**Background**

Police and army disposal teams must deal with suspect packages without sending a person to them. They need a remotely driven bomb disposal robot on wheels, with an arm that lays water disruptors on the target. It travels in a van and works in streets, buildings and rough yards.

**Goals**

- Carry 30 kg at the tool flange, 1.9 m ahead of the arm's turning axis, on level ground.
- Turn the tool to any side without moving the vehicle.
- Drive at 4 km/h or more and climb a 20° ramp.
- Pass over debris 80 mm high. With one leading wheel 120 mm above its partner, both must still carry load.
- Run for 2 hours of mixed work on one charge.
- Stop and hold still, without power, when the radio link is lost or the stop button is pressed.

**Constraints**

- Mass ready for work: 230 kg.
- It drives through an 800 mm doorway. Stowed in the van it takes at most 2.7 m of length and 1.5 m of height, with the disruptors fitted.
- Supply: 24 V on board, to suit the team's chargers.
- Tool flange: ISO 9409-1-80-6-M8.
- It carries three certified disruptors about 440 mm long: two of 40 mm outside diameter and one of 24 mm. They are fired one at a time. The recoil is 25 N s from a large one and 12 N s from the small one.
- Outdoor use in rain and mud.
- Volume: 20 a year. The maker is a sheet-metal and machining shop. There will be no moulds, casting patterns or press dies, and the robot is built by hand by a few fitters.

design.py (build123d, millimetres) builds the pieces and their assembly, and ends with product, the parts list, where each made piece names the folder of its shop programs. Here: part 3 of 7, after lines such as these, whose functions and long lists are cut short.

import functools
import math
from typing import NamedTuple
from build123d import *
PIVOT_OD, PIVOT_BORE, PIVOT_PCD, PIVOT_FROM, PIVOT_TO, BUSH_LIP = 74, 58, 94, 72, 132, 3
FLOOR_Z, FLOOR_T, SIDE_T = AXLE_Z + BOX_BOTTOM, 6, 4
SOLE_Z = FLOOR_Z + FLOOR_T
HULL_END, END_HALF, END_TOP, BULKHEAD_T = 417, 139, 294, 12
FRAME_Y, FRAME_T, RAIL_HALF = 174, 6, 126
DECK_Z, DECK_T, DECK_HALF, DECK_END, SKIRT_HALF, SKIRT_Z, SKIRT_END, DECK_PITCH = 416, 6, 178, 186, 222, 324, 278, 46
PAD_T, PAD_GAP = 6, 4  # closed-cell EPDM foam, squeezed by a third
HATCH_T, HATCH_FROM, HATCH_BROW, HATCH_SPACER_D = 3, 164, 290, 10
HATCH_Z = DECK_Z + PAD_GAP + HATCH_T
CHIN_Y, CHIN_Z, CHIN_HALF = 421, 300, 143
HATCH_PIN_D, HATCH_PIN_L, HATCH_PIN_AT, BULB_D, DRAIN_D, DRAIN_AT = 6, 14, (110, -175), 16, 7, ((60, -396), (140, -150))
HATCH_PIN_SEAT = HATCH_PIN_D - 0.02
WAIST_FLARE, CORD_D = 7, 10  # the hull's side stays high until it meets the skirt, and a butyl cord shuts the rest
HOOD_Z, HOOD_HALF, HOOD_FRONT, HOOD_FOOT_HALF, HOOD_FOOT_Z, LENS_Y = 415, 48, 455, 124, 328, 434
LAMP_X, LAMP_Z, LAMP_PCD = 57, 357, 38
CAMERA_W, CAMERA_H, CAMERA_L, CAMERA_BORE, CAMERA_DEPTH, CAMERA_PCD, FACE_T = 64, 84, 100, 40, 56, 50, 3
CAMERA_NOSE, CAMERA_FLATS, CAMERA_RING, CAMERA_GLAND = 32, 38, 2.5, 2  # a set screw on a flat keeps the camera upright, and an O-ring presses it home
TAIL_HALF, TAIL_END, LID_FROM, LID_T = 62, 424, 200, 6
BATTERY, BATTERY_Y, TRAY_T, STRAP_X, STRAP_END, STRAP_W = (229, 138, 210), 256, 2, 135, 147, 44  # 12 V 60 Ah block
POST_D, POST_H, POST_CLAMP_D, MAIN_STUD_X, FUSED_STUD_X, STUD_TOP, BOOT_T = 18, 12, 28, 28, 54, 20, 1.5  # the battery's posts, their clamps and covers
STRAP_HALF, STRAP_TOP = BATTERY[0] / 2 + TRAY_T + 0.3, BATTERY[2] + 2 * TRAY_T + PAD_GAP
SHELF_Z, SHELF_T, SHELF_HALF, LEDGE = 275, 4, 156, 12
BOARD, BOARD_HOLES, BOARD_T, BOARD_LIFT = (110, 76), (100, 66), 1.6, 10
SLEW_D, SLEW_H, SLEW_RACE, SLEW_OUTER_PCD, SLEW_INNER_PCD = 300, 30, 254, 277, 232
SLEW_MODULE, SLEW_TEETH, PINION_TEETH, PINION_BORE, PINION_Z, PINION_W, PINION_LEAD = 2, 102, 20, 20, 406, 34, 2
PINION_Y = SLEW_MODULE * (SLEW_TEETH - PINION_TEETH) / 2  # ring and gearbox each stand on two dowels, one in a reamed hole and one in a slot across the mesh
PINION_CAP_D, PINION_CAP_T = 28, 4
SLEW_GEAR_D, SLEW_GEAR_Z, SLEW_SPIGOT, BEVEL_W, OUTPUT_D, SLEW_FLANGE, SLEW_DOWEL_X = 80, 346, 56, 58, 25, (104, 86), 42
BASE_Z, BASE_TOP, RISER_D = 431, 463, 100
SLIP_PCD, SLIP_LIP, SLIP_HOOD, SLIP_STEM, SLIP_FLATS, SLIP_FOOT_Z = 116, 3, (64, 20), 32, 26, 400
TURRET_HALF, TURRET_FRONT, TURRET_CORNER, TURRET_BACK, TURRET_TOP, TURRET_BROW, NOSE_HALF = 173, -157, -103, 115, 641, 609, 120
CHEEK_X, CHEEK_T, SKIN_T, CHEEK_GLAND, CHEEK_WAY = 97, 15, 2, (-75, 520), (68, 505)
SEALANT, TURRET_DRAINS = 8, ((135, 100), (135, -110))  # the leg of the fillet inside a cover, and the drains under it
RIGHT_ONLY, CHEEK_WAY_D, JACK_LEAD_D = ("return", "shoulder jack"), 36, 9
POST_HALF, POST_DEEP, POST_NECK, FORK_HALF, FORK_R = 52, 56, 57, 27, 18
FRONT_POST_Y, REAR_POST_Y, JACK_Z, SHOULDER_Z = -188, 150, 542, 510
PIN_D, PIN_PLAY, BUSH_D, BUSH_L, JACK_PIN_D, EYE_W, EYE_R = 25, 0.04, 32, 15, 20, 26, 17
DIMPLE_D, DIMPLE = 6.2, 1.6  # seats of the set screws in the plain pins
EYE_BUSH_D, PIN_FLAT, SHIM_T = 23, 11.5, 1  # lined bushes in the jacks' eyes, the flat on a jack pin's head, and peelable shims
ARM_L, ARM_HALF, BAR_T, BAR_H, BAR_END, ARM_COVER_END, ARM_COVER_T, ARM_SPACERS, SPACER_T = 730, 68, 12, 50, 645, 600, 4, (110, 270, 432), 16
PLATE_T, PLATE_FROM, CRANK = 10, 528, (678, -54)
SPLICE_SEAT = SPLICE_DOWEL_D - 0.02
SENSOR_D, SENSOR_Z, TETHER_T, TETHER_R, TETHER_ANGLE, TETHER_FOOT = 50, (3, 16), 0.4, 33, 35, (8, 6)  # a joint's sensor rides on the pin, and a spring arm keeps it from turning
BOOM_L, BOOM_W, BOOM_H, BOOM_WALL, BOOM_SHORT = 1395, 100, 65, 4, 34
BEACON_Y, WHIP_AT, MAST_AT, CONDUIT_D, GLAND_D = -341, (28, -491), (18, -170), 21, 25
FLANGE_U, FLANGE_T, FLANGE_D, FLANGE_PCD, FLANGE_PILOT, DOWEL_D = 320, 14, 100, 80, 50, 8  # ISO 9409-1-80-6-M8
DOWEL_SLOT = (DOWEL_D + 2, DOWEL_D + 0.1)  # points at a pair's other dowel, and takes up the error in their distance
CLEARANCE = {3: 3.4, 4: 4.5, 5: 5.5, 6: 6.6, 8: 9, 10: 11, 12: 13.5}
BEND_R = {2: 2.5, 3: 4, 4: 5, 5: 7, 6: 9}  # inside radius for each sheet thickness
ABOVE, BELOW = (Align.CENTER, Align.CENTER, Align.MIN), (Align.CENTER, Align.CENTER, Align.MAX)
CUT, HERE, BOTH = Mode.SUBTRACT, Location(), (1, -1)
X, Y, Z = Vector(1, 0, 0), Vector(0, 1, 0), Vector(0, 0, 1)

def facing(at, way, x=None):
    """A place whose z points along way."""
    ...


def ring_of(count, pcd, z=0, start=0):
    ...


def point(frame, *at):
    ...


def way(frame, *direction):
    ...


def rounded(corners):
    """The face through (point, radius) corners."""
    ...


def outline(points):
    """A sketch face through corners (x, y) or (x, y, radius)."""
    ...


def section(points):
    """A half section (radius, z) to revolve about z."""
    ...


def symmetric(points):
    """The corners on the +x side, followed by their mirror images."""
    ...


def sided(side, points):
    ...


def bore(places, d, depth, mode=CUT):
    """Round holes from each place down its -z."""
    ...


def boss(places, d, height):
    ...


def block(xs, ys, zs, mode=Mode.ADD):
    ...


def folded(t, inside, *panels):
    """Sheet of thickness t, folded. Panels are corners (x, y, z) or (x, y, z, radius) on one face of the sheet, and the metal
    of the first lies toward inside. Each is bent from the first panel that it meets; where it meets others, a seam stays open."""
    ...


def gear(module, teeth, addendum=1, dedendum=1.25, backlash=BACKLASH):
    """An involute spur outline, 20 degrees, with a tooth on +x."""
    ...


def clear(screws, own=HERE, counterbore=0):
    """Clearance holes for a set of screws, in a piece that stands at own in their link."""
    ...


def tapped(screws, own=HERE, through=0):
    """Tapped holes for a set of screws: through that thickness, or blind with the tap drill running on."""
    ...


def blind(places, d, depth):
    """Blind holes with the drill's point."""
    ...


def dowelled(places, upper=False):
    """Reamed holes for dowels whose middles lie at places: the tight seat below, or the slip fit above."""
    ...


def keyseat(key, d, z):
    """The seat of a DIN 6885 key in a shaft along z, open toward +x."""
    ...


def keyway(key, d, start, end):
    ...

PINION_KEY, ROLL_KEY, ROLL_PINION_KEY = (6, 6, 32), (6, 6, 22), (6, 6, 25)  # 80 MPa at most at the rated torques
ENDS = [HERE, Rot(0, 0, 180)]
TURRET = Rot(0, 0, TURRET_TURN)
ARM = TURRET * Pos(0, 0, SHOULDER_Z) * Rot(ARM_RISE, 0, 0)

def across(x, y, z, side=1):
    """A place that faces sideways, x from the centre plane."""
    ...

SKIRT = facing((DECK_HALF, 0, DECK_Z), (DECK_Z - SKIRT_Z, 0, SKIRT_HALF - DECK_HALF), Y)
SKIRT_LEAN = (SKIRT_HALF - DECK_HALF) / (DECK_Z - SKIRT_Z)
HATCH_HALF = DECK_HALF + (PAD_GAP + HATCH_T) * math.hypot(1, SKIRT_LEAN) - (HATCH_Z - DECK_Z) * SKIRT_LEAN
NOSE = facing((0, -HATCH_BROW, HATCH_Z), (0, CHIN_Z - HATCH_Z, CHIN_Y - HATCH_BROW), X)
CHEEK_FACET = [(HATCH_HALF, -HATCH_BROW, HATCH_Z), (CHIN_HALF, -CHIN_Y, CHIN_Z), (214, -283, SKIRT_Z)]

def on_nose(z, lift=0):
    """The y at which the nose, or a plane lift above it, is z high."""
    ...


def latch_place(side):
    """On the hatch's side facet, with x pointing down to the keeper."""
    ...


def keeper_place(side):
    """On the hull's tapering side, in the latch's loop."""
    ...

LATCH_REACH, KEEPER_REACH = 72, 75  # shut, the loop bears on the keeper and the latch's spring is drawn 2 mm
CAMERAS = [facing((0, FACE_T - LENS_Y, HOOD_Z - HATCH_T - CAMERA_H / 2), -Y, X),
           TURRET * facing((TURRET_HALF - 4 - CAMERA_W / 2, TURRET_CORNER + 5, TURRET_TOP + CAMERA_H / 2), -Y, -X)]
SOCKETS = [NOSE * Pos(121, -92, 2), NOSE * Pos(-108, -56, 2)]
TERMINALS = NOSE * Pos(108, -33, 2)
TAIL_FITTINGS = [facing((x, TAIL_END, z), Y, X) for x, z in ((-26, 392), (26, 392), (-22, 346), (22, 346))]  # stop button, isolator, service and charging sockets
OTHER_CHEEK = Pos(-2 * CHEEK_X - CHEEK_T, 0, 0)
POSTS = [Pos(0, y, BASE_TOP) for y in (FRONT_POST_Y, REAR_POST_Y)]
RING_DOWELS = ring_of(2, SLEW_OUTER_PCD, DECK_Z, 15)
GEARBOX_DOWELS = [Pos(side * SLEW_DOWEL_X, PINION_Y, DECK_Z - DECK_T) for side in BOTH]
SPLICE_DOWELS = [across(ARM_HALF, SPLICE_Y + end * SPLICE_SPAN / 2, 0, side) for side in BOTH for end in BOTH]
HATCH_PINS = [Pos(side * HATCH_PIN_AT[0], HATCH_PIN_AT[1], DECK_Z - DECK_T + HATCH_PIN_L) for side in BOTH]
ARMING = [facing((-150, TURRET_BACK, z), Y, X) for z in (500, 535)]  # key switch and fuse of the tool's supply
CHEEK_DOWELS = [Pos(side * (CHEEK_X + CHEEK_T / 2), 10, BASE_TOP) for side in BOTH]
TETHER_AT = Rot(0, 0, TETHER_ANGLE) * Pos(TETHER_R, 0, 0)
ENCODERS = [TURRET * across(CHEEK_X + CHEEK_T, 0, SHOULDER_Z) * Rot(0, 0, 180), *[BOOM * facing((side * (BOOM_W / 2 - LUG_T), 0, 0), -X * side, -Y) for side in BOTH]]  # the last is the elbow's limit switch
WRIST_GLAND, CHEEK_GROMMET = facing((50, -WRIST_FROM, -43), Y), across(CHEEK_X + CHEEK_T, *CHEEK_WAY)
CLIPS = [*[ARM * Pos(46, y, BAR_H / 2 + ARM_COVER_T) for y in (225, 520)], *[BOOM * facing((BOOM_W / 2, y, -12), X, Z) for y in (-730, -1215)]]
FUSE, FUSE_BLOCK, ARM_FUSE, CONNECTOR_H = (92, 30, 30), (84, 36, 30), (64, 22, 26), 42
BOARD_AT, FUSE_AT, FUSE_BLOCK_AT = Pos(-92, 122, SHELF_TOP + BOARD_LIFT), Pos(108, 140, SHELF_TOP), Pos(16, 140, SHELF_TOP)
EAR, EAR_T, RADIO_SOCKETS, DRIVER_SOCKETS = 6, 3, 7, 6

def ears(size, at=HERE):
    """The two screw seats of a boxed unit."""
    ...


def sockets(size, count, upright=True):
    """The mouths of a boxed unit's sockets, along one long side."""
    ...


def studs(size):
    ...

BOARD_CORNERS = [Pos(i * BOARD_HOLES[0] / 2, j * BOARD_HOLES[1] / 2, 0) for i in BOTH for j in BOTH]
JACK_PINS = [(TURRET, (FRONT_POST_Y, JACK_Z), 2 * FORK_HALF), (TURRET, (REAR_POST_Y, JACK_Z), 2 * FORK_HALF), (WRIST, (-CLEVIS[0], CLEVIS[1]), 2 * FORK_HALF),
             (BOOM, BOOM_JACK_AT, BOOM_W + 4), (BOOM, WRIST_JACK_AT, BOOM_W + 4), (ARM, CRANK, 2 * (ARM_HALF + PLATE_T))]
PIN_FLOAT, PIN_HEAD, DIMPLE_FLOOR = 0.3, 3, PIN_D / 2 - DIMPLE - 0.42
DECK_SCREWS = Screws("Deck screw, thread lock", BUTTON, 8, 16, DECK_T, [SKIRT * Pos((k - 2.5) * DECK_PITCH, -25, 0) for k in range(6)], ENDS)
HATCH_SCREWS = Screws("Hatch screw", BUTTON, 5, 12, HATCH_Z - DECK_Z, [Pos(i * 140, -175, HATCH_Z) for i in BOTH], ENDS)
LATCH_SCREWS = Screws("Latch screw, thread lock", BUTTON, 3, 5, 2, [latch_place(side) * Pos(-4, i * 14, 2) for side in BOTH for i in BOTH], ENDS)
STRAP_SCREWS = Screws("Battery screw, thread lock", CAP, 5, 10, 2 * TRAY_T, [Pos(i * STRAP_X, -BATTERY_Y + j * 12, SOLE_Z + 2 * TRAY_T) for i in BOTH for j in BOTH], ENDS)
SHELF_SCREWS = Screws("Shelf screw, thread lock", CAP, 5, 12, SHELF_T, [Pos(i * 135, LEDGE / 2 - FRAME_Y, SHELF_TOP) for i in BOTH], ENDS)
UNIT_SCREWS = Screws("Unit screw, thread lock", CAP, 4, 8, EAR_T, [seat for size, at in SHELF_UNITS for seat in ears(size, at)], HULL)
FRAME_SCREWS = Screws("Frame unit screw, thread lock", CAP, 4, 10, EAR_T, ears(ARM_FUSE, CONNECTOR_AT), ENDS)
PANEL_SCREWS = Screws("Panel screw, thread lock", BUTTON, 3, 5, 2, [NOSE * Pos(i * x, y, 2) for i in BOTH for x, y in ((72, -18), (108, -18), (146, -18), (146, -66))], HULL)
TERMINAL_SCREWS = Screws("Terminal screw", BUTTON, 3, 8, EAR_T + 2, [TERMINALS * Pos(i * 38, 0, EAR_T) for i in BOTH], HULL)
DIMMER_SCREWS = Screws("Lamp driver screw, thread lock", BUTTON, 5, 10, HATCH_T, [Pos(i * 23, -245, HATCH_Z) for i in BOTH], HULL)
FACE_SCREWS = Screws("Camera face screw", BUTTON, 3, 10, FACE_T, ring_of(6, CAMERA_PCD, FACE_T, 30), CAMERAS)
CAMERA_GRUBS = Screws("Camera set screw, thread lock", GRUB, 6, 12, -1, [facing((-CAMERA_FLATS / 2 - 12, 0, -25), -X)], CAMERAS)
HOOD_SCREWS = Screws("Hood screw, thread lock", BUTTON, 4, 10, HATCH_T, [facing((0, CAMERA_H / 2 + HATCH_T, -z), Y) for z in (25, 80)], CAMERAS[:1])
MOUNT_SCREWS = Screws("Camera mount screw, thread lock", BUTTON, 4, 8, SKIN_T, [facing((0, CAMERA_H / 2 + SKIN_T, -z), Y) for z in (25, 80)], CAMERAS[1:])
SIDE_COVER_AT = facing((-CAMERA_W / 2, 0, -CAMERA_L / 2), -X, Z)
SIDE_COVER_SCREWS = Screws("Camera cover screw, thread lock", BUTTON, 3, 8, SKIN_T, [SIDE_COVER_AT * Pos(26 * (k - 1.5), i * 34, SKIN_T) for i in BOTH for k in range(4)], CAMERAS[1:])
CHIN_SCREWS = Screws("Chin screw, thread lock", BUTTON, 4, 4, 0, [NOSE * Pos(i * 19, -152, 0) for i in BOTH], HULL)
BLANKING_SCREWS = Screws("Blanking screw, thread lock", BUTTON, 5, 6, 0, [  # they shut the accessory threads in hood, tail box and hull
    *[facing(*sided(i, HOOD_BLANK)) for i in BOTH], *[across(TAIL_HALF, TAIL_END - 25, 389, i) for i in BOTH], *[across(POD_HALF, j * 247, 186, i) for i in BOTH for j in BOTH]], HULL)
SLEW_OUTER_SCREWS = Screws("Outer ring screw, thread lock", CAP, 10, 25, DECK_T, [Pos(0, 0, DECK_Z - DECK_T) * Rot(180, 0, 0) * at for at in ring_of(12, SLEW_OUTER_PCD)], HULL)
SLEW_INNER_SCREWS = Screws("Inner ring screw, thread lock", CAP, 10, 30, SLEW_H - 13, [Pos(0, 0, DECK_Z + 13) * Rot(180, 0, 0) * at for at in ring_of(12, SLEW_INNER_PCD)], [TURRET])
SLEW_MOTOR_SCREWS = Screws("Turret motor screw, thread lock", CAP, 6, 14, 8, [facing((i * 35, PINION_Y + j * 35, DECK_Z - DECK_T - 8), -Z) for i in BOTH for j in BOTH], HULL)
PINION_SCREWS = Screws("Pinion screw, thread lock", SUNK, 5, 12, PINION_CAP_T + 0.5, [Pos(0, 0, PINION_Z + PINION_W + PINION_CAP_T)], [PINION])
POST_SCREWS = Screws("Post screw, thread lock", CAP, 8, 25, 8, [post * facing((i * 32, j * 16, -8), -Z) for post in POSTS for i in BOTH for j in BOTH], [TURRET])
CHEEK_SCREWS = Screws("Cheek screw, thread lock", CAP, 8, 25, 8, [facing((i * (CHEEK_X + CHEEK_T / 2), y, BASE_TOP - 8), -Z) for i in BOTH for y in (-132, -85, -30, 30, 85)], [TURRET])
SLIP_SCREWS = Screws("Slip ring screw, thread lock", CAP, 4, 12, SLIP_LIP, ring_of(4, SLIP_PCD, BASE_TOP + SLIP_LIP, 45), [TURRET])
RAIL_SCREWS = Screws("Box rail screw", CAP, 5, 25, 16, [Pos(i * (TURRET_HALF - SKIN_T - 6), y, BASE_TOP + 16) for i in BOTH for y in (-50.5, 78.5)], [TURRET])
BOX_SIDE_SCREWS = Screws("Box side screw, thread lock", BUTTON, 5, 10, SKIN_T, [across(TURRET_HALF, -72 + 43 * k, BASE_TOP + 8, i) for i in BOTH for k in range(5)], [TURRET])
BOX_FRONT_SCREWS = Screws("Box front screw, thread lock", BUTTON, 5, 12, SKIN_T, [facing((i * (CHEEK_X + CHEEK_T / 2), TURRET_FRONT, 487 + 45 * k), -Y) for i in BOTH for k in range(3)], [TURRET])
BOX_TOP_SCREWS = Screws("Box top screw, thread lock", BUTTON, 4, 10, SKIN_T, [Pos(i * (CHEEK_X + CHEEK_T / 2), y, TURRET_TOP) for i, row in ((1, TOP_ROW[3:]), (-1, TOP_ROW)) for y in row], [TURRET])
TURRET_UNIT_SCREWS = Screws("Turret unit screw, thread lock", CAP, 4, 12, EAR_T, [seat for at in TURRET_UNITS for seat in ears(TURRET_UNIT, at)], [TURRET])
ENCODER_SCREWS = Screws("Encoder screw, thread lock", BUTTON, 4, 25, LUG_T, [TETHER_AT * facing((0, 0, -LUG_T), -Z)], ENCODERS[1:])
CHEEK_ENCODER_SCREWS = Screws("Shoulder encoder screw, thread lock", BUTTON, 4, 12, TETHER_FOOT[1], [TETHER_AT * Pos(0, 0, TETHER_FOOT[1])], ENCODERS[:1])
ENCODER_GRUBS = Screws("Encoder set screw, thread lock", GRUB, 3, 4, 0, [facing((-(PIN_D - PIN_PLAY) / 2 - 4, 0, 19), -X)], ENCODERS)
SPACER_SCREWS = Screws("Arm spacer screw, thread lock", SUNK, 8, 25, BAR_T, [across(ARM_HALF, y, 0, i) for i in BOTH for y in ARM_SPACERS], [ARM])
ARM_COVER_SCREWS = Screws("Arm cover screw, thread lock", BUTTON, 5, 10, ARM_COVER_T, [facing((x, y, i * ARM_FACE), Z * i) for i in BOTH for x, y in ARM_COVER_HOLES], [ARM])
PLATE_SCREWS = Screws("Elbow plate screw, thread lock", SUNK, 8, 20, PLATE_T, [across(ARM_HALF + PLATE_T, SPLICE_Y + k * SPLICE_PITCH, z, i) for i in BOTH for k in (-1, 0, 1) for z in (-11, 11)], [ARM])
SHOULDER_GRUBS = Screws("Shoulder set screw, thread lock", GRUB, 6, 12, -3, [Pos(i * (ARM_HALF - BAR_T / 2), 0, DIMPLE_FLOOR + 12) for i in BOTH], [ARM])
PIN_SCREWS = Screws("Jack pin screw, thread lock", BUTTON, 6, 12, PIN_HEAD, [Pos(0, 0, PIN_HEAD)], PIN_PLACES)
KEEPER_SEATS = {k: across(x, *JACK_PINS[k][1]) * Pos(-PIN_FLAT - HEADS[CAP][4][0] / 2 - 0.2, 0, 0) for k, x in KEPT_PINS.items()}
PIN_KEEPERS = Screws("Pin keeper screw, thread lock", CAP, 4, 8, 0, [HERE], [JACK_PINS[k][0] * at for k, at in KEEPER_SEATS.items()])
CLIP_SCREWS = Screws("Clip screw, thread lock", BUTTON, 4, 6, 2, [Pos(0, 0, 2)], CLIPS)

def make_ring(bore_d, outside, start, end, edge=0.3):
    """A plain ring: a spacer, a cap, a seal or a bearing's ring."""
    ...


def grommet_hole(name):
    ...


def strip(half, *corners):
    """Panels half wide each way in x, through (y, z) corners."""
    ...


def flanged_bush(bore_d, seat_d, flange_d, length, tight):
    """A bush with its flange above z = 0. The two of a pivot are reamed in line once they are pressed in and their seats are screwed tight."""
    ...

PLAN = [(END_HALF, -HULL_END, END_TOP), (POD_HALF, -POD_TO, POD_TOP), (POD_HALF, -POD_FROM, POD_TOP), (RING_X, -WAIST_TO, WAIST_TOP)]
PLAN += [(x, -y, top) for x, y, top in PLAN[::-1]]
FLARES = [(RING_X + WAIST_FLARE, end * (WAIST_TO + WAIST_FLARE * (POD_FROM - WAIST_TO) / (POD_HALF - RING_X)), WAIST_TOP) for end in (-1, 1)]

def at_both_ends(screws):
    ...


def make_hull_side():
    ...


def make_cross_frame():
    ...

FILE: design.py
def make_shelf():
    with BuildPart() as p:
        with BuildSketch(Plane.XY.offset(SHELF_Z)):
            RectangleRounded(2 * SHELF_HALF, 2 * FRAME_Y - 2, 6)
            RectangleRounded(52, 84, 14, mode=CUT)
        extrude(amount=SHELF_T)
        clear(at_both_ends(SHELF_SCREWS))
        tapped(UNIT_SCREWS, through=SHELF_T)
        bore([BOARD_AT * at * Pos(0, 0, -BOARD_LIFT) for at in BOARD_CORNERS], 3, SHELF_T)
    return p.part


def stem_outline(play=0):
    """The slip ring's stem, whose flats the deck keeps from turning."""
    with BuildSketch() as sketch:
        Circle((SLIP_STEM + play) / 2)
        Rectangle(2 * SLIP_STEM, SLIP_FLATS + play, mode=Mode.INTERSECT)
    return sketch.sketch


def make_deck():
    skirt = [(DECK_HALF, -SKIRT_END, DECK_Z), (DECK_HALF, SKIRT_END, DECK_Z), (SKIRT_HALF, SKIRT_END, SKIRT_Z, 8), (SKIRT_HALF, -SKIRT_END, SKIRT_Z, 8)]
    with BuildPart() as p:
        add(folded(DECK_T, -Z, *strip(DECK_HALF, (-DECK_END, DECK_Z), (DECK_END, DECK_Z)), skirt, sided(-1, skirt)))
        extrude(Pos(0, 0, DECK_Z) * stem_outline(0.8), -DECK_T, mode=CUT)
        bore([Pos(0, PINION_Y, DECK_Z)], SLEW_SPIGOT + 1, DECK_T)
        for first, second in (RING_DOWELS, [at * Pos(0, 0, DECK_T) for at in GEARBOX_DOWELS]):
            bore([first], DOWEL_D, DECK_T)
            with BuildSketch(Plane(second)):
                SlotOverall(*DOWEL_SLOT)
            extrude(amount=-DECK_T, mode=CUT)
        bore([end * at for end in ENDS for at in HATCH_PINS], HATCH_PIN_SEAT, HATCH_PIN_L)
        clear(at_both_ends(DECK_SCREWS))
        clear(SLEW_OUTER_SCREWS)
        tapped(at_both_ends(HATCH_SCREWS), through=DECK_T)
        tapped(SLEW_MOTOR_SCREWS, through=DECK_T)
    return p.part


def make_deck_seal():
    """A butyl cord along the top of the hull's side, as the deck has pressed it"""
    edge = [Vector(x - SIDE_T / 2, y, top + 1) for x, y, top in (*PLAN[1:3], FLARES[0], *PLAN[3:5], FLARES[1], *PLAN[5:7])]
    with BuildPart() as p:
        with BuildLine() as path:
            FilletPolyline(*edge, radius=0.6 * CORD_D)
        with BuildSketch(Plane(edge[0], z_dir=Y)):
            Circle(CORD_D / 2)
        sweep(path=path.wire())
        add([make_hull_side(), make_deck(), *(end * make_cross_frame() for end in ENDS)], mode=CUT)
    return p.part


def hatch_sheet():
    low = (HATCH_HALF + 44 * SKIRT_LEAN, HATCH_Z - 44)
    lap = [(HATCH_HALF, -HATCH_FROM, HATCH_Z), (low[0], -HATCH_FROM, low[1], 12), (low[0], 12 - HATCH_BROW, low[1], 12), (HATCH_HALF, 12 - HATCH_BROW, HATCH_Z)]
    return folded(HATCH_T, -Z, *strip(HATCH_HALF, (-HATCH_FROM, HATCH_Z), (-HATCH_BROW, HATCH_Z)), symmetric(CHEEK_FACET[:2]), lap, sided(-1, lap), CHEEK_FACET, sided(-1, CHEEK_FACET))

def make_front_hatch():
    with BuildPart() as p:
        add(hatch_sheet())
        with BuildSketch(NOSE):
            with Locations((0, -98)):
                RectangleRounded(CAMERA_W + 6, 94, 3)
        extrude(amount=-HATCH_T, mode=CUT)
        bore([at * Pos(0, 0, -2) for at in SOCKETS], 20.5, HATCH_T)
        bore([TERMINALS * Pos(0, 0, -2)], 11, HATCH_T)
        bore([facing((side * LAMP_X, on_nose(LAMP_Z + 1), LAMP_Z + 1), way(NOSE, *Z)) for side in BOTH], 14, HATCH_T)
        for screws in (HATCH_SCREWS, DIMMER_SCREWS):
            clear(screws)
        bore(HATCH_PINS, CLEARANCE[HATCH_PIN_D], HATCH_PIN_L)
        for screws in (LATCH_SCREWS, PANEL_SCREWS, TERMINAL_SCREWS, CHIN_SCREWS):
            tapped(screws, through=HATCH_T)
    return p.part


def make_rear_hatch():
    with BuildPart() as p:
        add(hatch_sheet())
        with BuildSketch(NOSE):
            with Locations((0, -95)):
                RectangleRounded(2 * TAIL_HALF - 24, 130, 8)
        extrude(amount=-HATCH_T, mode=CUT)
        clear(HATCH_SCREWS)
        bore(HATCH_PINS, CLEARANCE[HATCH_PIN_D], HATCH_PIN_L)
        tapped(LATCH_SCREWS, through=HATCH_T)
    return p.part


def make_hatch_gasket():
    with BuildPart() as p:
        block((-164, 164), (-DECK_END, -HATCH_FROM), (DECK_Z, DECK_Z + PAD_T))
        bore(HATCH_SCREWS.places, HATCH_SPACER_D - 0.5, HATCH_SCREWS.grip)
        bore(HATCH_PINS, HATCH_PIN_D + 0.2, HATCH_PIN_L)
    return p.part


def make_hatch_pad():
    with BuildPart() as p:
        with BuildSketch():
            RectangleRounded(HATCH_BROW - HATCH_FROM - 16, 28, 8)
        extrude(amount=PAD_T)
    return p.part


PADS = [end * SKIRT * Pos(side * (HATCH_BROW + HATCH_FROM - 12) / 2, -25, 0) for side in (-1, 1) for end in ENDS]


def make_chin_rest():
    """Lies on the bulkhead; the hatch's nose rests on it, and is drawn 1 mm into it"""
    rise = (HATCH_Z - CHIN_Z) / (CHIN_Y - HATCH_BROW)
    under = lambda y: CHIN_Z + (y - on_nose(CHIN_Z, 1 - HATCH_T)) * rise
    with BuildPart() as p:
        with BuildSketch(Plane.YZ):
            add(outline([(-HULL_END, END_TOP), (BULKHEAD_T - HULL_END, END_TOP), *[(y, under(y)) for y in (BULKHEAD_T - HULL_END, -HULL_END)]]))
        extrude(amount=END_HALF - SIDE_T, both=True)
    return p.part


def make_edge_seal():
    """Clips over the edge of the hull's tapering side; its bulb meets the hatch"""
    with BuildPart() as p:
        with BuildSketch():
            with Locations((BULB_D / 2 + 1, 0)):
                Circle(BULB_D / 2)
            with Locations((-2, 0)):
                Rectangle(10, SIDE_T + 4)
            with Locations((-4, 0)):
                Rectangle(8, SIDE_T, mode=CUT)
        extrude(amount=130)
    return p.part


def edge_seal_place(side):
    start, end = (Vector(corner) for corner in sided(side, PLAN[:2]))
    along = (end - start).normalized()
    return facing(start + along * 18 + Z.cross(along).normalized() * (side * SIDE_T / 2), along, Z - along * along.Z)


def make_hood():
    lift = 2.25
    top = [(HOOD_HALF, -HOOD_FRONT, HOOD_Z), (HOOD_HALF, on_nose(HOOD_Z, lift), HOOD_Z)]
    side = [*top, (HOOD_FOOT_HALF, on_nose(HOOD_FOOT_Z, lift), HOOD_FOOT_Z), (HOOD_FOOT_HALF, -LENS_Y - 3, HOOD_FOOT_Z)]
    with BuildPart() as p:
        add(folded(HATCH_T, -Z, symmetric(top), side, sided(-1, side)))
        clear(HOOD_SCREWS, CAMERAS[0].inverse())
        tapped(BLANKING_SCREWS, through=HATCH_T)
    return p.part


def make_lamp_plate():
    run = (HOOD_FOOT_HALF - HOOD_HALF) / (HOOD_Z - HOOD_FOOT_Z)
    under = lambda z: HOOD_HALF + (HOOD_Z - z) * run - HATCH_T * math.hypot(1, run)
    edge, top = CAMERA_W / 2 + 1, HOOD_Z - 9
    with BuildPart() as p:
        with BuildSketch():
            add(outline([(x - LAMP_X, z - LAMP_Z) for x, z in ((edge, HOOD_FOOT_Z), (under(HOOD_FOOT_Z + 4), HOOD_FOOT_Z), (under(HOOD_FOOT_Z + 4), HOOD_FOOT_Z + 4), (under(top), top), (edge, top))]))
            Circle(13.2, mode=CUT)
        extrude(amount=FACE_T)
        bore(ring_of(3, LAMP_PCD, FACE_T), CLEARANCE[3], FACE_T)
    return p.part


def make_lamp():
    with BuildPart() as p:
        revolve(section([(0, -22), (18, -22), (22.5, -12), (22.5, 0), (13, 0), (13, FACE_T), (9, FACE_T + 1.5), (0, FACE_T + 2)]))
        bore(ring_of(3, LAMP_PCD), 3, 7)
    return p.part


def panel_plate(side):
    with BuildPart() as p:
        with BuildSketch():
            add(outline(sided(side, [(62, -12, 2), (153, -12, 3), (153, -74, 3), (140, -114, 3), (118, -114, 3), (88, -68, 3)])))
        extrude(amount=2)
        clear(PANEL_SCREWS, NOSE)
        bore([NOSE.inverse() * at for at in SOCKETS], 21, 2)
        if side > 0:
            clear(TERMINAL_SCREWS, NOSE)
            bore([NOSE.inverse() * TERMINALS], 11, 2)
    return p.part


def make_terminal_plate():
    return panel_plate(1)


def make_socket_plate():
    return panel_plate(-1)


def make_socket():
    """A sealed socket under its screw cap."""
    with BuildPart() as p:
        revolve(section([(0, -14), (8, -14), (8, -11), (10, -11), (10, 0), (14, 0), (14, 3), (12, 3), (12, 7), (16, 7), (16, 17), (14.5, 19), (4, 19), (3, 22), (0, 22)]))
        bore(ring_of(12, 34, 19), 4, 12)
    return p.part


def make_terminal_strip():
    with BuildPart() as p:
        block((-42, 42), (-8, 8), (0, EAR_T))
        with GridLocations(17, 0, 4, 1):
            Box(15, 16, 14, align=ABOVE)
        bore([Pos(i * 38, 0, EAR_T) for i in BOTH], CLEARANCE[3], EAR_T)
    return p.part


def make_terminal_key():
    with BuildPart() as p:
        Box(13, 14, 7, align=ABOVE)
        fillet(p.edges().group_by(Axis.Z)[-1], 2)
    return p.part


def make_lamp_driver():
    with BuildPart() as p:
        block((-34, 34), (-265, -225), (HATCH_Z - HATCH_T - 20, HATCH_Z - HATCH_T))
        tapped(DIMMER_SCREWS, through=10)
    return p.part


def make_latch():
    """An over-centre latch: foot, sprung barrel and the wire loop that takes the keeper."""
    with BuildPart() as p:
        block((-11, 22), (-19, 19), (0, 2))
        block((-8, 20), (-7, 7), (2, 10))
        boss([facing((-10, 0, 17), X)], 18, 38)
        boss([facing((4, 0, 17), X)], 22, 6)
        with BuildSketch(Plane.XY.offset(2)):
            with Locations(((LATCH_REACH + 24) / 2, 0)):
                SlotOverall(LATCH_REACH - 2, 22)
                SlotOverall(LATCH_REACH - 9, 15, mode=CUT)
        extrude(amount=3.5)
        bore([Pos(-4, i * 14, 2) for i in BOTH], CLEARANCE[LATCH_SCREWS.d], 2)
    return p.part


def make_keeper():
    reach = (point(latch_place(1), KEEPER_REACH, 0, 4) - keeper_place(1).position).length
    with BuildPart() as p:
        revolve(section([(0, -9), (3, -9), (3, 0), (6, 0), (6, 2), (4, 3), (4, reach + 5), (5.2, reach + 6), (5.2, reach + 9), (0, reach + 9)]))
    return p.part


def make_camera_block():
    with BuildPart() as p:
        with BuildSketch():
            RectangleRounded(CAMERA_W, CAMERA_H, 2)
        extrude(amount=-CAMERA_L)
        bore([HERE], CAMERA_BORE, CAMERA_DEPTH)
        bore([HERE], 24, CAMERA_L)
        tapped(FACE_SCREWS)
        tapped(HOOD_SCREWS)
        tapped(SIDE_COVER_SCREWS)
        tapped(CAMERA_GRUBS, through=(CAMERA_W - CAMERA_FLATS) / 2)
    return p.part


def make_camera_face():
    with BuildPart() as p:
        with BuildSketch():
            RectangleRounded(CAMERA_W, CAMERA_H, 2)
            Circle(CAMERA_NOSE / 2 + 0.2, mode=CUT)
        extrude(amount=FACE_T)
        clear(FACE_SCREWS)
    return p.part


def make_camera_cover():
    with BuildPart() as p:
        with BuildSketch():
            RectangleRounded(CAMERA_L - 2, CAMERA_H - 4, 3)
        extrude(amount=SKIN_T)
        clear(SIDE_COVER_SCREWS, SIDE_COVER_AT)
    return p.part


def make_drive_camera():
    r, nose = CAMERA_BORE / 2 - 0.2, CAMERA_NOSE / 2
    with BuildPart() as p:
        revolve(section([(0, -72), (7, -72), (7, -CAMERA_DEPTH), (r, -CAMERA_DEPTH), (r, -CAMERA_GLAND), (nose, -CAMERA_GLAND), (nose, 2), (0, 2)]))
        for side in BOTH:
            block((side * CAMERA_FLATS / 2, side * r), (-r, r), (-35, -15), CUT)
    return p.part


def make_tail_box():
    foot = HATCH_Z - (CHIN_Y - 2 - HATCH_BROW) * (HATCH_Z - CHIN_Z) / (CHIN_Y - HATCH_BROW)
    side = [(TAIL_HALF, TAIL_END, HATCH_Z), (TAIL_HALF, -on_nose(HATCH_Z - 4, 0.05), HATCH_Z), (TAIL_HALF, -on_nose(HATCH_Z - 4, 0.05), HATCH_Z - 4),
            (TAIL_HALF, -on_nose(foot + 4, 0.05), foot + 4), (TAIL_HALF, TAIL_END, foot + 4)]
    with BuildPart() as p:
        add(folded(HATCH_T, -Y, *strip(TAIL_HALF, (TAIL_END, foot + 4), (TAIL_END, HATCH_Z)), side, sided(-1, side)))
        bore(TAIL_FITTINGS[:2], 22.5, HATCH_T)
        bore(TAIL_FITTINGS[2:], 20.5, HATCH_T)
        tapped(BLANKING_SCREWS, through=HATCH_T)
    return p.part


def make_tail_lid():
    with BuildPart() as p:
        with BuildSketch(Plane.XY.offset(HATCH_Z)):
            with Locations((0, (LID_FROM + TAIL_END + 6) / 2)):
                RectangleRounded(2 * TAIL_HALF + 10, TAIL_END + 6 - LID_FROM, 6)
        extrude(amount=LID_T)
    return p.part


def make_stop_button():
    with BuildPart() as p:
        revolve(section([(0, -42), (10, -42), (10, -10), (11, -10), (11, 0), (15, 0), (15, 8), (9, 8), (9, 16), (20, 16), (20, 23, 4), (12, 28), (0, 29)]))
    return p.part


ISOLATOR_STUDS, ISOLATOR_TABS = [facing((side * 12, 0, -50), -Z) for side in BOTH], [facing((side * 6, 15, -46), -Z) for side in BOTH]


def make_isolator():
    """Its body stands behind the panel, and its key in front."""
    with BuildPart() as p:
        revolve(section([(0, -38), (22, -38), (22, -HATCH_T), (11, -HATCH_T), (11, 10), (0, 10)]))
        block((-3, 3), (-9, 9), (8, 30))
        bore(ISOLATOR_STUDS, 8, 12, Mode.ADD)
        bore(ISOLATOR_TABS, 4, 8, Mode.ADD)
    return p.part


BATTERY_POSTS = [Pos(side * (BATTERY[0] / 2 - 28), BATTERY[1] / 2 - 26, BATTERY[2]) for side in BOTH]


def make_battery():
    length, width, height = BATTERY
    with BuildPart() as p:
        with BuildSketch():
            RectangleRounded(length, width, 8)
        extrude(amount=height)
        boss(BATTERY_POSTS, POST_D, POST_H)
    return p.part


# Minus, the two ends of the link, and plus; each clamp's lug points inboard
POST_CLAMPS = [end * Pos(0, -BATTERY_Y, SOLE_Z + TRAY_T) * post * Rot(0, 0, turn) for end in ENDS for post, turn in zip(BATTERY_POSTS, (180, 0))]


def make_post_clamp(fused=False):
    """Grips the whole of a battery's post, and has an M8 stud for the main lead; on the plus post, a fused outlet too"""
    with BuildPart() as p:
        boss([HERE], POST_CLAMP_D, POST_H)
        block((0, MAIN_STUD_X + 12), (-10, 10), (0, 6))
        boss([Pos(MAIN_STUD_X, 0, 0)], 8, STUD_TOP)
        if fused:
            block((MAIN_STUD_X + 12, FUSED_STUD_X + 8), (-10, 10), (0, POST_H))
            boss([Pos(FUSED_STUD_X, 0, 0)], 6, STUD_TOP)
        bore([Pos(0, 0, POST_H)], POST_D, POST_H)
    return p.part


def make_post_cover(*studs_x):
    """Insulates a post's clamp, and is open over its studs for the leads"""
    start, end = -POST_CLAMP_D / 2, studs_x[-1] + 12
    with BuildPart() as p:
        for wall, mode in ((BOOT_T, Mode.ADD), (0, CUT)):
            with BuildSketch():
                with Locations(((start + end) / 2, 0)):
                    RectangleRounded(end - start + 2 * wall, POST_CLAMP_D + 2 * wall, 3 + wall)
            extrude(amount=STUD_TOP + wall, mode=mode)
        bore([Pos(x, 0, STUD_TOP + BOOT_T) for x in studs_x], 14, BOOT_T)
    return p.part


def make_hatch_connector():
    """A socket on two ears, with its latched plug"""
    length, width, _ = ARM_FUSE
    with BuildPart() as p:
        for long, wide, high in ((length, width, EAR_T), (length - 4 * EAR, width, 22), (length - 5 * EAR, width - 4, CONNECTOR_H)):
            with BuildSketch():
                RectangleRounded(long, wide, 3)
            extrude(amount=high)
        bore(ears(ARM_FUSE), CLEARANCE[FRAME_SCREWS.d], EAR_T)
    return p.part


def make_battery_tray():
    half, deep = BATTERY[0] / 2 - 4, BATTERY[1] / 2 + TRAY_T + BEND_R[TRAY_T]
    sole = symmetric([(half, -deep, 0), (half, -26, 0), (STRAP_END, -26, 0, 4), (STRAP_END, 26, 0, 4), (half, 26, 0), (half, deep, 0)])
    lips = [[(-half, s * deep, 0), (half, s * deep, 0), (half, s * deep, 22, 4), (-half, s * deep, 22, 4)] for s in BOTH]
    with BuildPart() as p:
        add(folded(TRAY_T, Z, sole, *lips))
        clear(STRAP_SCREWS, Pos(0, -BATTERY_Y, SOLE_Z))
    return p.part


def make_battery_pad():
    with BuildPart() as p:
        with BuildSketch():
            RectangleRounded(BATTERY[0] - 20, STRAP_W - 4, 6)
        extrude(amount=PAD_T)
    return p.part


def make_battery_strap():
    half, top, edge = STRAP_HALF, STRAP_TOP, STRAP_W / 2
    band = lambda a, b: [(a[0], -edge, a[1]), (a[0], edge, a[1]), (b[0], edge, b[1]), (b[0], -edge, b[1])]
    leg, foot = band((half, top), (half, 2 * TRAY_T)), band((half, 2 * TRAY_T), (STRAP_END, 2 * TRAY_T))
    with BuildPart() as p:
        add(folded(TRAY_T, -Z, band((-half, top), (half, top)), leg, sided(-1, leg), foot, sided(-1, foot)))
        clear(STRAP_SCREWS, Pos(0, -BATTERY_Y, SOLE_Z))
    return p.part


def make_boxed_unit(size, fins=0, count=0, upright=True):
    """A bought electrical unit on two ears: with fins and a row of sockets, or with two power studs."""
    length, width, height = size
    body = length - 4 * EAR
    with BuildPart() as p:
        with BuildSketch():
            RectangleRounded(length, width, 3)
        extrude(amount=EAR_T)
        block((-body / 2, body / 2), (-width / 2, width / 2), (0, height if count else height - 10))
        if count:
            with Locations((0, 0, height)), GridLocations(body / (fins + 1), 0, fins, 1):
                Box(body / (fins + 1) - 3, width, 7, align=BELOW, mode=CUT)
            block((-body / 2, body / 2), (width / 2 - (20 if upright else 8), width / 2), (height - 12 if upright else EAR_T, height), CUT)
            bore(sockets(size, count, upright), 13, 8, Mode.ADD)
        else:
            bore(studs(size), 8, 10, Mode.ADD)
        bore(ears(size), CLEARANCE[4], EAR_T)
    return p.part


def make_supervisor_board():
    with BuildPart() as p:
        with BuildSketch():
            Rectangle(*BOARD)
            with Locations(*BOARD_CORNERS):
                Circle(1.6, mode=CUT)
        extrude(amount=BOARD_T)
    return p.part


# ---------------------------------------------------------------- turret

RACE = [(0, 2), (0, 10), (3, 13), (3, 17), (0, 20), (0, 28)]  # the ball track of the slewing ring


def make_slew_outer():
    with BuildPart() as p:
        revolve(section([(SLEW_RACE / 2 + 0.05, DECK_Z), *[(SLEW_RACE / 2 + 0.05 + r, DECK_Z + z) for r, z in RACE[1:]], (SLEW_D / 2, DECK_Z + SLEW_H - 2), (SLEW_D / 2, DECK_Z)]))
        tapped(SLEW_OUTER_SCREWS, through=22)
        dowelled([at * Rot(180, 0, 0) for at in RING_DOWELS])
    return p.part


def make_slew_inner():
    with BuildPart() as p:
        revolve(section([(90, DECK_Z + 2), *[(SLEW_RACE / 2 + r, DECK_Z + z) for r, z in RACE[:-1]], (SLEW_RACE / 2, DECK_Z + SLEW_H), (90, DECK_Z + SLEW_H)]))
        extrude(Pos(0, 0, DECK_Z) * Rot(0, 0, 90) * gear(SLEW_MODULE, SLEW_TEETH, 1.25, 0.8, -0.1), SLEW_H, mode=CUT)
        clear(SLEW_INNER_SCREWS, counterbore=11)
    return p.part


def shaft_foot(start, play=0):
    """The end of a gearbox's output shaft, inside its case."""
    r = OUTPUT_D / 2 + play
    return [(0, start - play), (r + 3, start - play), (r + 3, start + 8 + play), (r, start + 8 + play)]


def make_slew_gearbox():
    """Planetary stages under an oblong flange, and below them the bevel stage."""
    under, own = DECK_Z - DECK_T, Pos(0, PINION_Y, 0)
    with BuildPart() as p:
        with BuildSketch(Plane.XY.offset(under)):
            RectangleRounded(*SLEW_FLANGE, 6)
        extrude(amount=-8)
        boss([Pos(0, 0, SLEW_GEAR_Z)], SLEW_GEAR_D, under - SLEW_GEAR_Z)
        with BuildSketch(Plane.XY.offset(SLEW_GEAR_Z)):
            RectangleRounded(BEVEL_W, BEVEL_W, 8)
        extrude(amount=-BEVEL_W)
        boss([Pos(0, 0, under)], SLEW_SPIGOT, 5)
        bore([Pos(0, 0, DECK_Z)], SLEW_SPIGOT - 8, DECK_Z - PINION_Z + 1)
        revolve(section([*shaft_foot(under - 30, 0.05), (OUTPUT_D / 2 + 0.05, DECK_Z), (0, DECK_Z)]), mode=CUT)
        clear(SLEW_MOTOR_SCREWS, own)
        dowelled([own.inverse() * at for at in GEARBOX_DOWELS])
    return p.part


def make_slew_output():
    r, top = PINION_BORE / 2 - 0.01, PINION_Z + PINION_W - 0.5
    with BuildPart() as p:
        revolve(section([*shaft_foot(DECK_Z - DECK_T - 30), (OUTPUT_D / 2, PINION_Z), (r, PINION_Z), (r, top), (0, top)]))
        keyseat(PINION_KEY, PINION_BORE, PINION_Z + PINION_W / 2)
        tapped(PINION_SCREWS, through=11)
    return p.part


SLEW_MOTOR_AT = facing((BEVEL_W / 2, PINION_Y, SLEW_GEAR_Z - BEVEL_W / 2), X)


def spur_gear(module, teeth, bore_d, key, start, width, lead=0):
    """lead: a chamfer on the teeth, at the end that enters the mesh."""
    with BuildPart() as p:
        extrude(Pos(0, 0, start) * gear(module, teeth), width)
        r, end = bore_d / 2, start + width
        revolve(section([(0, start), (r + 0.5, start), (r, start + 0.5), (r, end - 0.5), (r + 0.5, end), (0, end)]), mode=CUT)
        keyway(key, bore_d, start, end)
        if lead:
            tip = module * (teeth + 2) / 2
            revolve(section([(tip - lead - 1, end + 1), (tip + 1, end - lead - 1), (tip + 1, end + 1)]), mode=CUT)
    return p.part


def make_turret_pinion():
    return spur_gear(SLEW_MODULE, PINION_TEETH, PINION_BORE, PINION_KEY, PINION_Z, PINION_W, PINION_LEAD)


def make_pinion_cap():
    with BuildPart() as p:
        Cylinder(PINION_CAP_D / 2, PINION_CAP_T, align=ABOVE)
        chamfer(p.edges().filter_by(GeomType.CIRCLE), 0.3)
        clear(PINION_SCREWS, Pos(0, 0, PINION_Z + PINION_W))
    return p.part


def make_turret_base():
    front, back = FRONT_POST_Y - POST_DEEP / 2, REAR_POST_Y + POST_DEEP / 2
    with BuildPart() as p:
        with BuildSketch(Plane.XY.offset(BASE_Z)):
            add(outline(symmetric([(POST_HALF, front, 4), (POST_HALF, TURRET_FRONT, 11), (NOSE_HALF, TURRET_FRONT, 4), (TURRET_HALF, TURRET_CORNER, 4), (TURRET_HALF, TURRET_BACK, 4),
                                   (CHEEK_X + 20, TURRET_BACK, 20), (POST_HALF, back - 16, 14), (POST_HALF, back, 4)])))
            Circle(RISER_D / 2, mode=CUT)
        extrude(amount=BASE_TOP - BASE_Z)
        bore([Pos(0, 0, DECK_Z + SLEW_H)], SLEW_D + 4, SLEW_H)
        clear(POST_SCREWS, counterbore=24)
        clear(CHEEK_SCREWS, counterbore=24)
        tapped(SLEW_INNER_SCREWS, through=BASE_TOP - DECK_Z - SLEW_H)
        tapped(SLIP_SCREWS, through=BASE_TOP - DECK_Z - SLEW_H)
        tapped(RAIL_SCREWS)
        bore([Pos(side * x, y, BASE_TOP) for side in BOTH for x, y in TURRET_DRAINS], DRAIN_D, BASE_TOP - BASE_Z)
        dowelled([*POSTS, *CHEEK_DOWELS])
    return p.part


def stem_head(play=0):
    r, top = SLIP_STEM / 2 + play, BASE_TOP - 10 + play
    return [(0, top), (r + 6, top), (r + 6, DECK_Z + 12 - play), (r, DECK_Z + 12 - play), (r, DECK_Z + 2)]


def make_slip_ring_case():
    """Turns with the turret, and its gasketed flange shuts the turret's bore."""
    r, lip, (hood, high) = RISER_D / 2 - 0.2, SLIP_PCD / 2 + 6, SLIP_HOOD
    with BuildPart() as p:
        revolve(section([*stem_head(0.05), (r - 1, DECK_Z + 2), (r, DECK_Z + 3), (r, BASE_TOP), (lip, BASE_TOP), (lip, BASE_TOP + SLIP_LIP), (hood / 2, BASE_TOP + SLIP_LIP), (hood / 2, BASE_TOP + high, 4), (0, BASE_TOP + high)]))
        clear(SLIP_SCREWS)
    return p.part


def make_slip_ring_stem():
    with BuildPart() as p:
        revolve(section([*stem_head()[:-1], (SLIP_STEM / 2, SLIP_FOOT_Z), (0, SLIP_FOOT_Z)]))
        for side in BOTH:
            block((-SLIP_STEM, SLIP_STEM), (side * SLIP_FLATS / 2, side * SLIP_STEM), (SLIP_FOOT_Z, DECK_Z + 1), CUT)
    return p.part


def make_panel_unit(key):
    """A key switch, or a fuse holder under its cap."""
    with BuildPart() as p:
        revolve(section([(0, -24), (8, -24), (8, -10), (10, -10), (10, 0), (13, 0), (13, 3), (9, 4), (9, 8), (0, 8)]))
        if key:
            block((-1.5, 1.5), (-10, 10), (8, 28))
        else:
            boss([Pos(0, 0, 8)], 16, 10)
    return p.part


def make_turret_cheek():
    """Stands at the left; the right one is the same plate, moved across."""
    front, top = TURRET_FRONT + SKIN_T, TURRET_TOP - SKIN_T
    with BuildPart() as p:
        with BuildSketch(Plane.YZ.offset(CHEEK_X)):
            add(outline([(front, BASE_TOP), (TURRET_BACK - SKIN_T, BASE_TOP), (TURRET_BACK - SKIN_T, top, 4), (TURRET_CORNER + 1.5, top, 6), (front, TURRET_BROW - 2, 6)]))
            with Locations((0, SHOULDER_Z)):
                Circle(BUSH_D / 2, mode=CUT)
        extrude(amount=CHEEK_T)
        bore([CHEEK_GROMMET], CHEEK_WAY_D, CHEEK_T)
        bore([across(CHEEK_X + CHEEK_T, *CHEEK_GLAND)], GLAND_D, CHEEK_T)
        tapped(CHEEK_SCREWS)
        dowelled(CHEEK_DOWELS[:1], upper=True)
        tapped(BOX_FRONT_SCREWS)
        tapped(BOX_TOP_SCREWS, OTHER_CHEEK)
        tapped(TURRET_UNIT_SCREWS, through=CHEEK_T)
        tapped(CHEEK_ENCODER_SCREWS, ENCODERS[0].inverse() * TURRET)
    return p.part


def pin_keeper(k):
    """The keeper screw of one jack pin, in that pin's link."""
    return PIN_KEEPERS._replace(places=[KEEPER_SEATS[k]])


def make_jack_post():
    pin = JACK_Z - BASE_TOP
    with BuildPart() as p:
        with BuildSketch(Plane.XZ):
            add(outline(symmetric([(POST_HALF, 0), (FORK_HALF, POST_NECK, 10), (FORK_HALF, pin + FORK_R), (EYE_W / 2 + 0.2, pin + FORK_R), (EYE_W / 2 + 0.2, POST_NECK - 5, 7)])))
        extrude(amount=POST_DEEP / 2, both=True)
        with BuildSketch(Plane.YZ):
            add(outline(symmetric([(POST_DEEP / 2, 0), (POST_DEEP / 2, POST_NECK + 4), (FORK_R - 3, pin + FORK_R, 14)])))
        extrude(amount=POST_HALF, both=True, mode=Mode.INTERSECT)
        bore([across(POST_HALF, 0, pin)], JACK_PIN_D, 2 * POST_HALF)
        tapped(POST_SCREWS, POSTS[0])
        tapped(pin_keeper(0), POSTS[0], through=FORK_HALF - EYE_W / 2)
        dowelled([HERE], upper=True)
    return p.part


def make_box_rail():
    with BuildPart() as p:
        block((TURRET_HALF - SKIN_T - 12, TURRET_HALF - SKIN_T), (-80, 108), (BASE_TOP, BASE_TOP + 16))
        clear(RAIL_SCREWS)
        tapped(BOX_SIDE_SCREWS, through=12)
    return p.part


def cover_panels(side):
    """Side, roof, back, slanted corner, front and brow of a turret cover."""
    out, low, top = TURRET_HALF, BASE_TOP, TURRET_TOP
    corner, brow = (out, TURRET_CORNER, top), (NOSE_HALF, TURRET_FRONT, TURRET_BROW)
    panels = [
        [(out, TURRET_CORNER, low), (out, TURRET_BACK, low), (out, TURRET_BACK, top), corner],
        [corner, (out, TURRET_BACK, top), (CHEEK_X, TURRET_BACK, top), (CHEEK_X, TURRET_CORNER, top)],
        [(out, TURRET_BACK, low), (CHEEK_X, TURRET_BACK, low), (CHEEK_X, TURRET_BACK, top), (out, TURRET_BACK, top)],
        [(out, TURRET_CORNER, low), corner, brow, (NOSE_HALF, TURRET_FRONT, low)],
        [(NOSE_HALF, TURRET_FRONT, low), brow, (CHEEK_X, TURRET_FRONT, TURRET_BROW), (CHEEK_X, TURRET_FRONT, low)],
        [corner, (CHEEK_X, TURRET_CORNER, top), (CHEEK_X, TURRET_FRONT, TURRET_BROW), brow]]
    return [sided(side, panel) for panel in panels]

def turret_cover(side):
    with BuildPart() as p:
        add(folded(SKIN_T, -X * side, *cover_panels(side)))
        for screws in (BOX_SIDE_SCREWS, BOX_FRONT_SCREWS, BOX_TOP_SCREWS):
            clear(screws)
        if side > 0:
            clear(MOUNT_SCREWS, CAMERAS[1].inverse() * TURRET)
            grommet_hole("Turret")
        else:
            bore(ARMING, 20.5, SKIN_T)
    return p.part


def make_left_turret_cover():
    return turret_cover(1)


def make_right_turret_cover():
    return turret_cover(-1)


def make_cover_seal(side):
    """A fillet of sealant inside a turret cover: over its three seams and their corners, and all along the cheek, on whose face it seats"""
    cheek = Plane((side * (CHEEK_X + CHEEK_T), 0, 0), z_dir=X * side)
    middle = Vector(side * TURRET_DRAINS[0][0], 0, JACK_Z)
    skins = [Plane(rounded([(Vector(corner), 0) for corner in panel])) for panel in cover_panels(side)]
    walls = [(skin if skin.z_dir.dot(middle - skin.origin) > 0 else -skin).offset(SKIN_T) for skin in skins]
    _, roof, back, slant, front, brow = walls
    with BuildPart() as room:
        block((cheek.origin.X, side * TURRET_HALF), (TURRET_FRONT, TURRET_BACK), (BASE_TOP, TURRET_TOP))
        for wall in walls:
            split(bisect_by=wall)
    with BuildPart() as hollow:
        add(room.part)
        for a, b in ((roof, back), (brow, slant), (brow, front), *((wall, cheek) for wall in (back, roof, brow, front))):
            inward = a.z_dir + b.z_dir
            split(bisect_by=Plane(inward * ((a.origin.dot(a.z_dir) + b.origin.dot(b.z_dir) + SEALANT) / inward.dot(inward)), z_dir=inward))
    with BuildPart() as p:
        add(room.part)
        add([hollow.part, turret_cover(side)], mode=CUT)
    return p.part


def make_encoder():
    low, high = SENSOR_Z
    with BuildPart() as p:
        revolve(section([(SENSOR_D / 2, low), (16.05, low), (16.05, 4.95), (18.05, 4.95), (18.05, 11.05), (16.05, 11.05), (16.05, high), (SENSOR_D / 2, high)]))
    return p.part


def make_tether(threaded):
    """A spring plate on the sensor's back. Its arm gives to the joint's 0.2 mm of float with 1 N, and ends in a foot for one screw"""
    with BuildPart() as p:
        with BuildSketch(Plane.XY.offset(SENSOR_Z[0])):
            Circle(SENSOR_D / 2)
            Circle(18, mode=CUT)
            with PolarLocations(TETHER_R - 5, 1, -TETHER_ANGLE):
                Rectangle(10, 4)
            SlotArc(Edge.make_circle(TETHER_R, start_angle=-TETHER_ANGLE, end_angle=TETHER_ANGLE), 4.5)
        extrude(amount=-TETHER_T)
        boss([TETHER_AT], *TETHER_FOOT)
        bore(CHEEK_ENCODER_SCREWS.places, ENCODER_SCREWS.d if threaded else CLEARANCE[CHEEK_ENCODER_SCREWS.d], TETHER_FOOT[1])
    return p.part


def make_encoder_hub():
    r = (PIN_D - PIN_PLAY) / 2
    with BuildPart() as p:
        revolve(section([(r, 1), (16, 1), (16, 5), (18, 5), (18, 11), (16, 11), (16, 22), (r, 22)]))
        tapped(ENCODER_GRUBS, through=6)
    return p.part


# ---------------------------------------------------------------- lower arm and jacks


def make_arm_bush():
    return flanged_bush(PIN_D, BUSH_D, 42, BUSH_L, 0.06)


def plain_pin(start, end, *dimples):
    with BuildPart() as p:
        boss([Pos(0, 0, start)], PIN_D - PIN_PLAY, end - start)
        chamfer(p.edges().filter_by(GeomType.CIRCLE), 1)
        blind([facing((0, PIN_D / 2, z), Y) for z in dimples], DIMPLE_D, DIMPLE)
    return p.part


def make_shoulder_pin():
    return plain_pin(-CHEEK_X - CHEEK_T - 1, CHEEK_X + CHEEK_T + 24, *(at.position.X for at in SHOULDER_GRUBS.places))


def make_wrist_pin():
    return plain_pin(-BOOM_W / 2, BOOM_W / 2, 0)


def headed_pin(d, span, flat=False):
    """A pin with its tapped end at z = 0 and its head at the far side, where a keeper screw may stand beside a flat."""
    r, seat = (d - PIN_PLAY) / 2, -span - PIN_FLOAT
    with BuildPart() as p:
        revolve(section([(0, 0), (r - 0.8, 0), (r, -0.8), (r, seat), (d / 2 + 4, seat), (d / 2 + 4, seat - PIN_HEAD + 0.8), (d / 2 + 3.2, seat - PIN_HEAD), (0, seat - PIN_HEAD)]))
        tapped(PIN_SCREWS)
        if flat:
            block((-d, -PIN_FLAT), (-d, d), (seat - PIN_HEAD, seat), CUT)
    return p.part


def make_elbow_pin():
    return headed_pin(PIN_D, 2 * (ARM_HALF + PLATE_T))


def make_fork_pin():
    return headed_pin(JACK_PIN_D, JACK_PINS[0][2], flat=True)


def make_load_pin():
    """Has the fork pin's shape, and measures the boom jack's thrust along two axes"""
    return headed_pin(JACK_PIN_D, JACK_PINS[0][2], flat=True)


def make_boom_pin():
    return headed_pin(JACK_PIN_D, JACK_PINS[3][2])


def make_crank_pin():
    return headed_pin(JACK_PIN_D, JACK_PINS[5][2], flat=True)


def make_pin_cap():
    return make_ring(CLEARANCE[6], JACK_PIN_D + 8, 0, PIN_HEAD)


def make_elbow_cap():
    return make_ring(CLEARANCE[6], PIN_D + 8, 0, PIN_HEAD)


def make_shoulder_spacer():
    return make_ring(PIN_D + 0.2, 48, ARM_HALF, CHEEK_X - BUSH_LIP - 0.2, 0.5)


def make_elbow_spacer():
    return make_ring(PIN_D + 0.2, 42, BOOM_W / 2 + BUSH_LIP + 0.2 + SHIM_T, ARM_HALF, 0.5)


def make_crank_spacer():
    return make_ring(JACK_PIN_D + 0.1, 30, EYE_W / 2 + 0.2, ARM_HALF, 0.5)


def make_arm_bar():
    """Stands at the left; the right one is the same bar, turned over."""
    with BuildPart() as p:
        with BuildSketch(Plane.YZ.offset(ARM_HALF - BAR_T)):
            add(outline([(-BAR_H / 2, -BAR_H / 2, 20), (BAR_END, -BAR_H / 2, 3), (BAR_END, BAR_H / 2, 3), (-BAR_H / 2, BAR_H / 2, 20)]))
            Circle(PIN_D / 2, mode=CUT)
        extrude(amount=BAR_T)
        clear(SPACER_SCREWS)
        tapped(PLATE_SCREWS, through=BAR_T)
        bore(SPLICE_DOWELS, SPLICE_SEAT, BAR_T)
        tapped(ARM_COVER_SCREWS)
        for own in (HERE, Rot(0, 180, 0)):
            tapped(SHOULDER_GRUBS, own, through=16)
    return p.part


def make_arm_spacer():
    own = Pos(0, ARM_SPACERS[0], 0)
    with BuildPart() as p:
        Box(2 * (ARM_HALF - BAR_T), SPACER_T, BAR_H)
        tapped(SPACER_SCREWS, own)
        tapped(ARM_COVER_SCREWS, own)
    return p.part


def make_arm_cover():
    with BuildPart() as p:
        with BuildSketch(Plane.XY.offset(BAR_H / 2)):
            add(outline(symmetric([(ARM_HALF, 45, 3), (ARM_HALF, ARM_COVER_END, 3), (40, ARM_COVER_END, 3), (40, ARM_COVER_END - 42, 32)])))
        extrude(amount=ARM_COVER_T)
        clear(ARM_COVER_SCREWS)
        tapped(CLIP_SCREWS._replace(places=[ARM.inverse() * at * Pos(0, 0, 2) for at in CLIPS[:2]]), through=ARM_COVER_T)
    return p.part
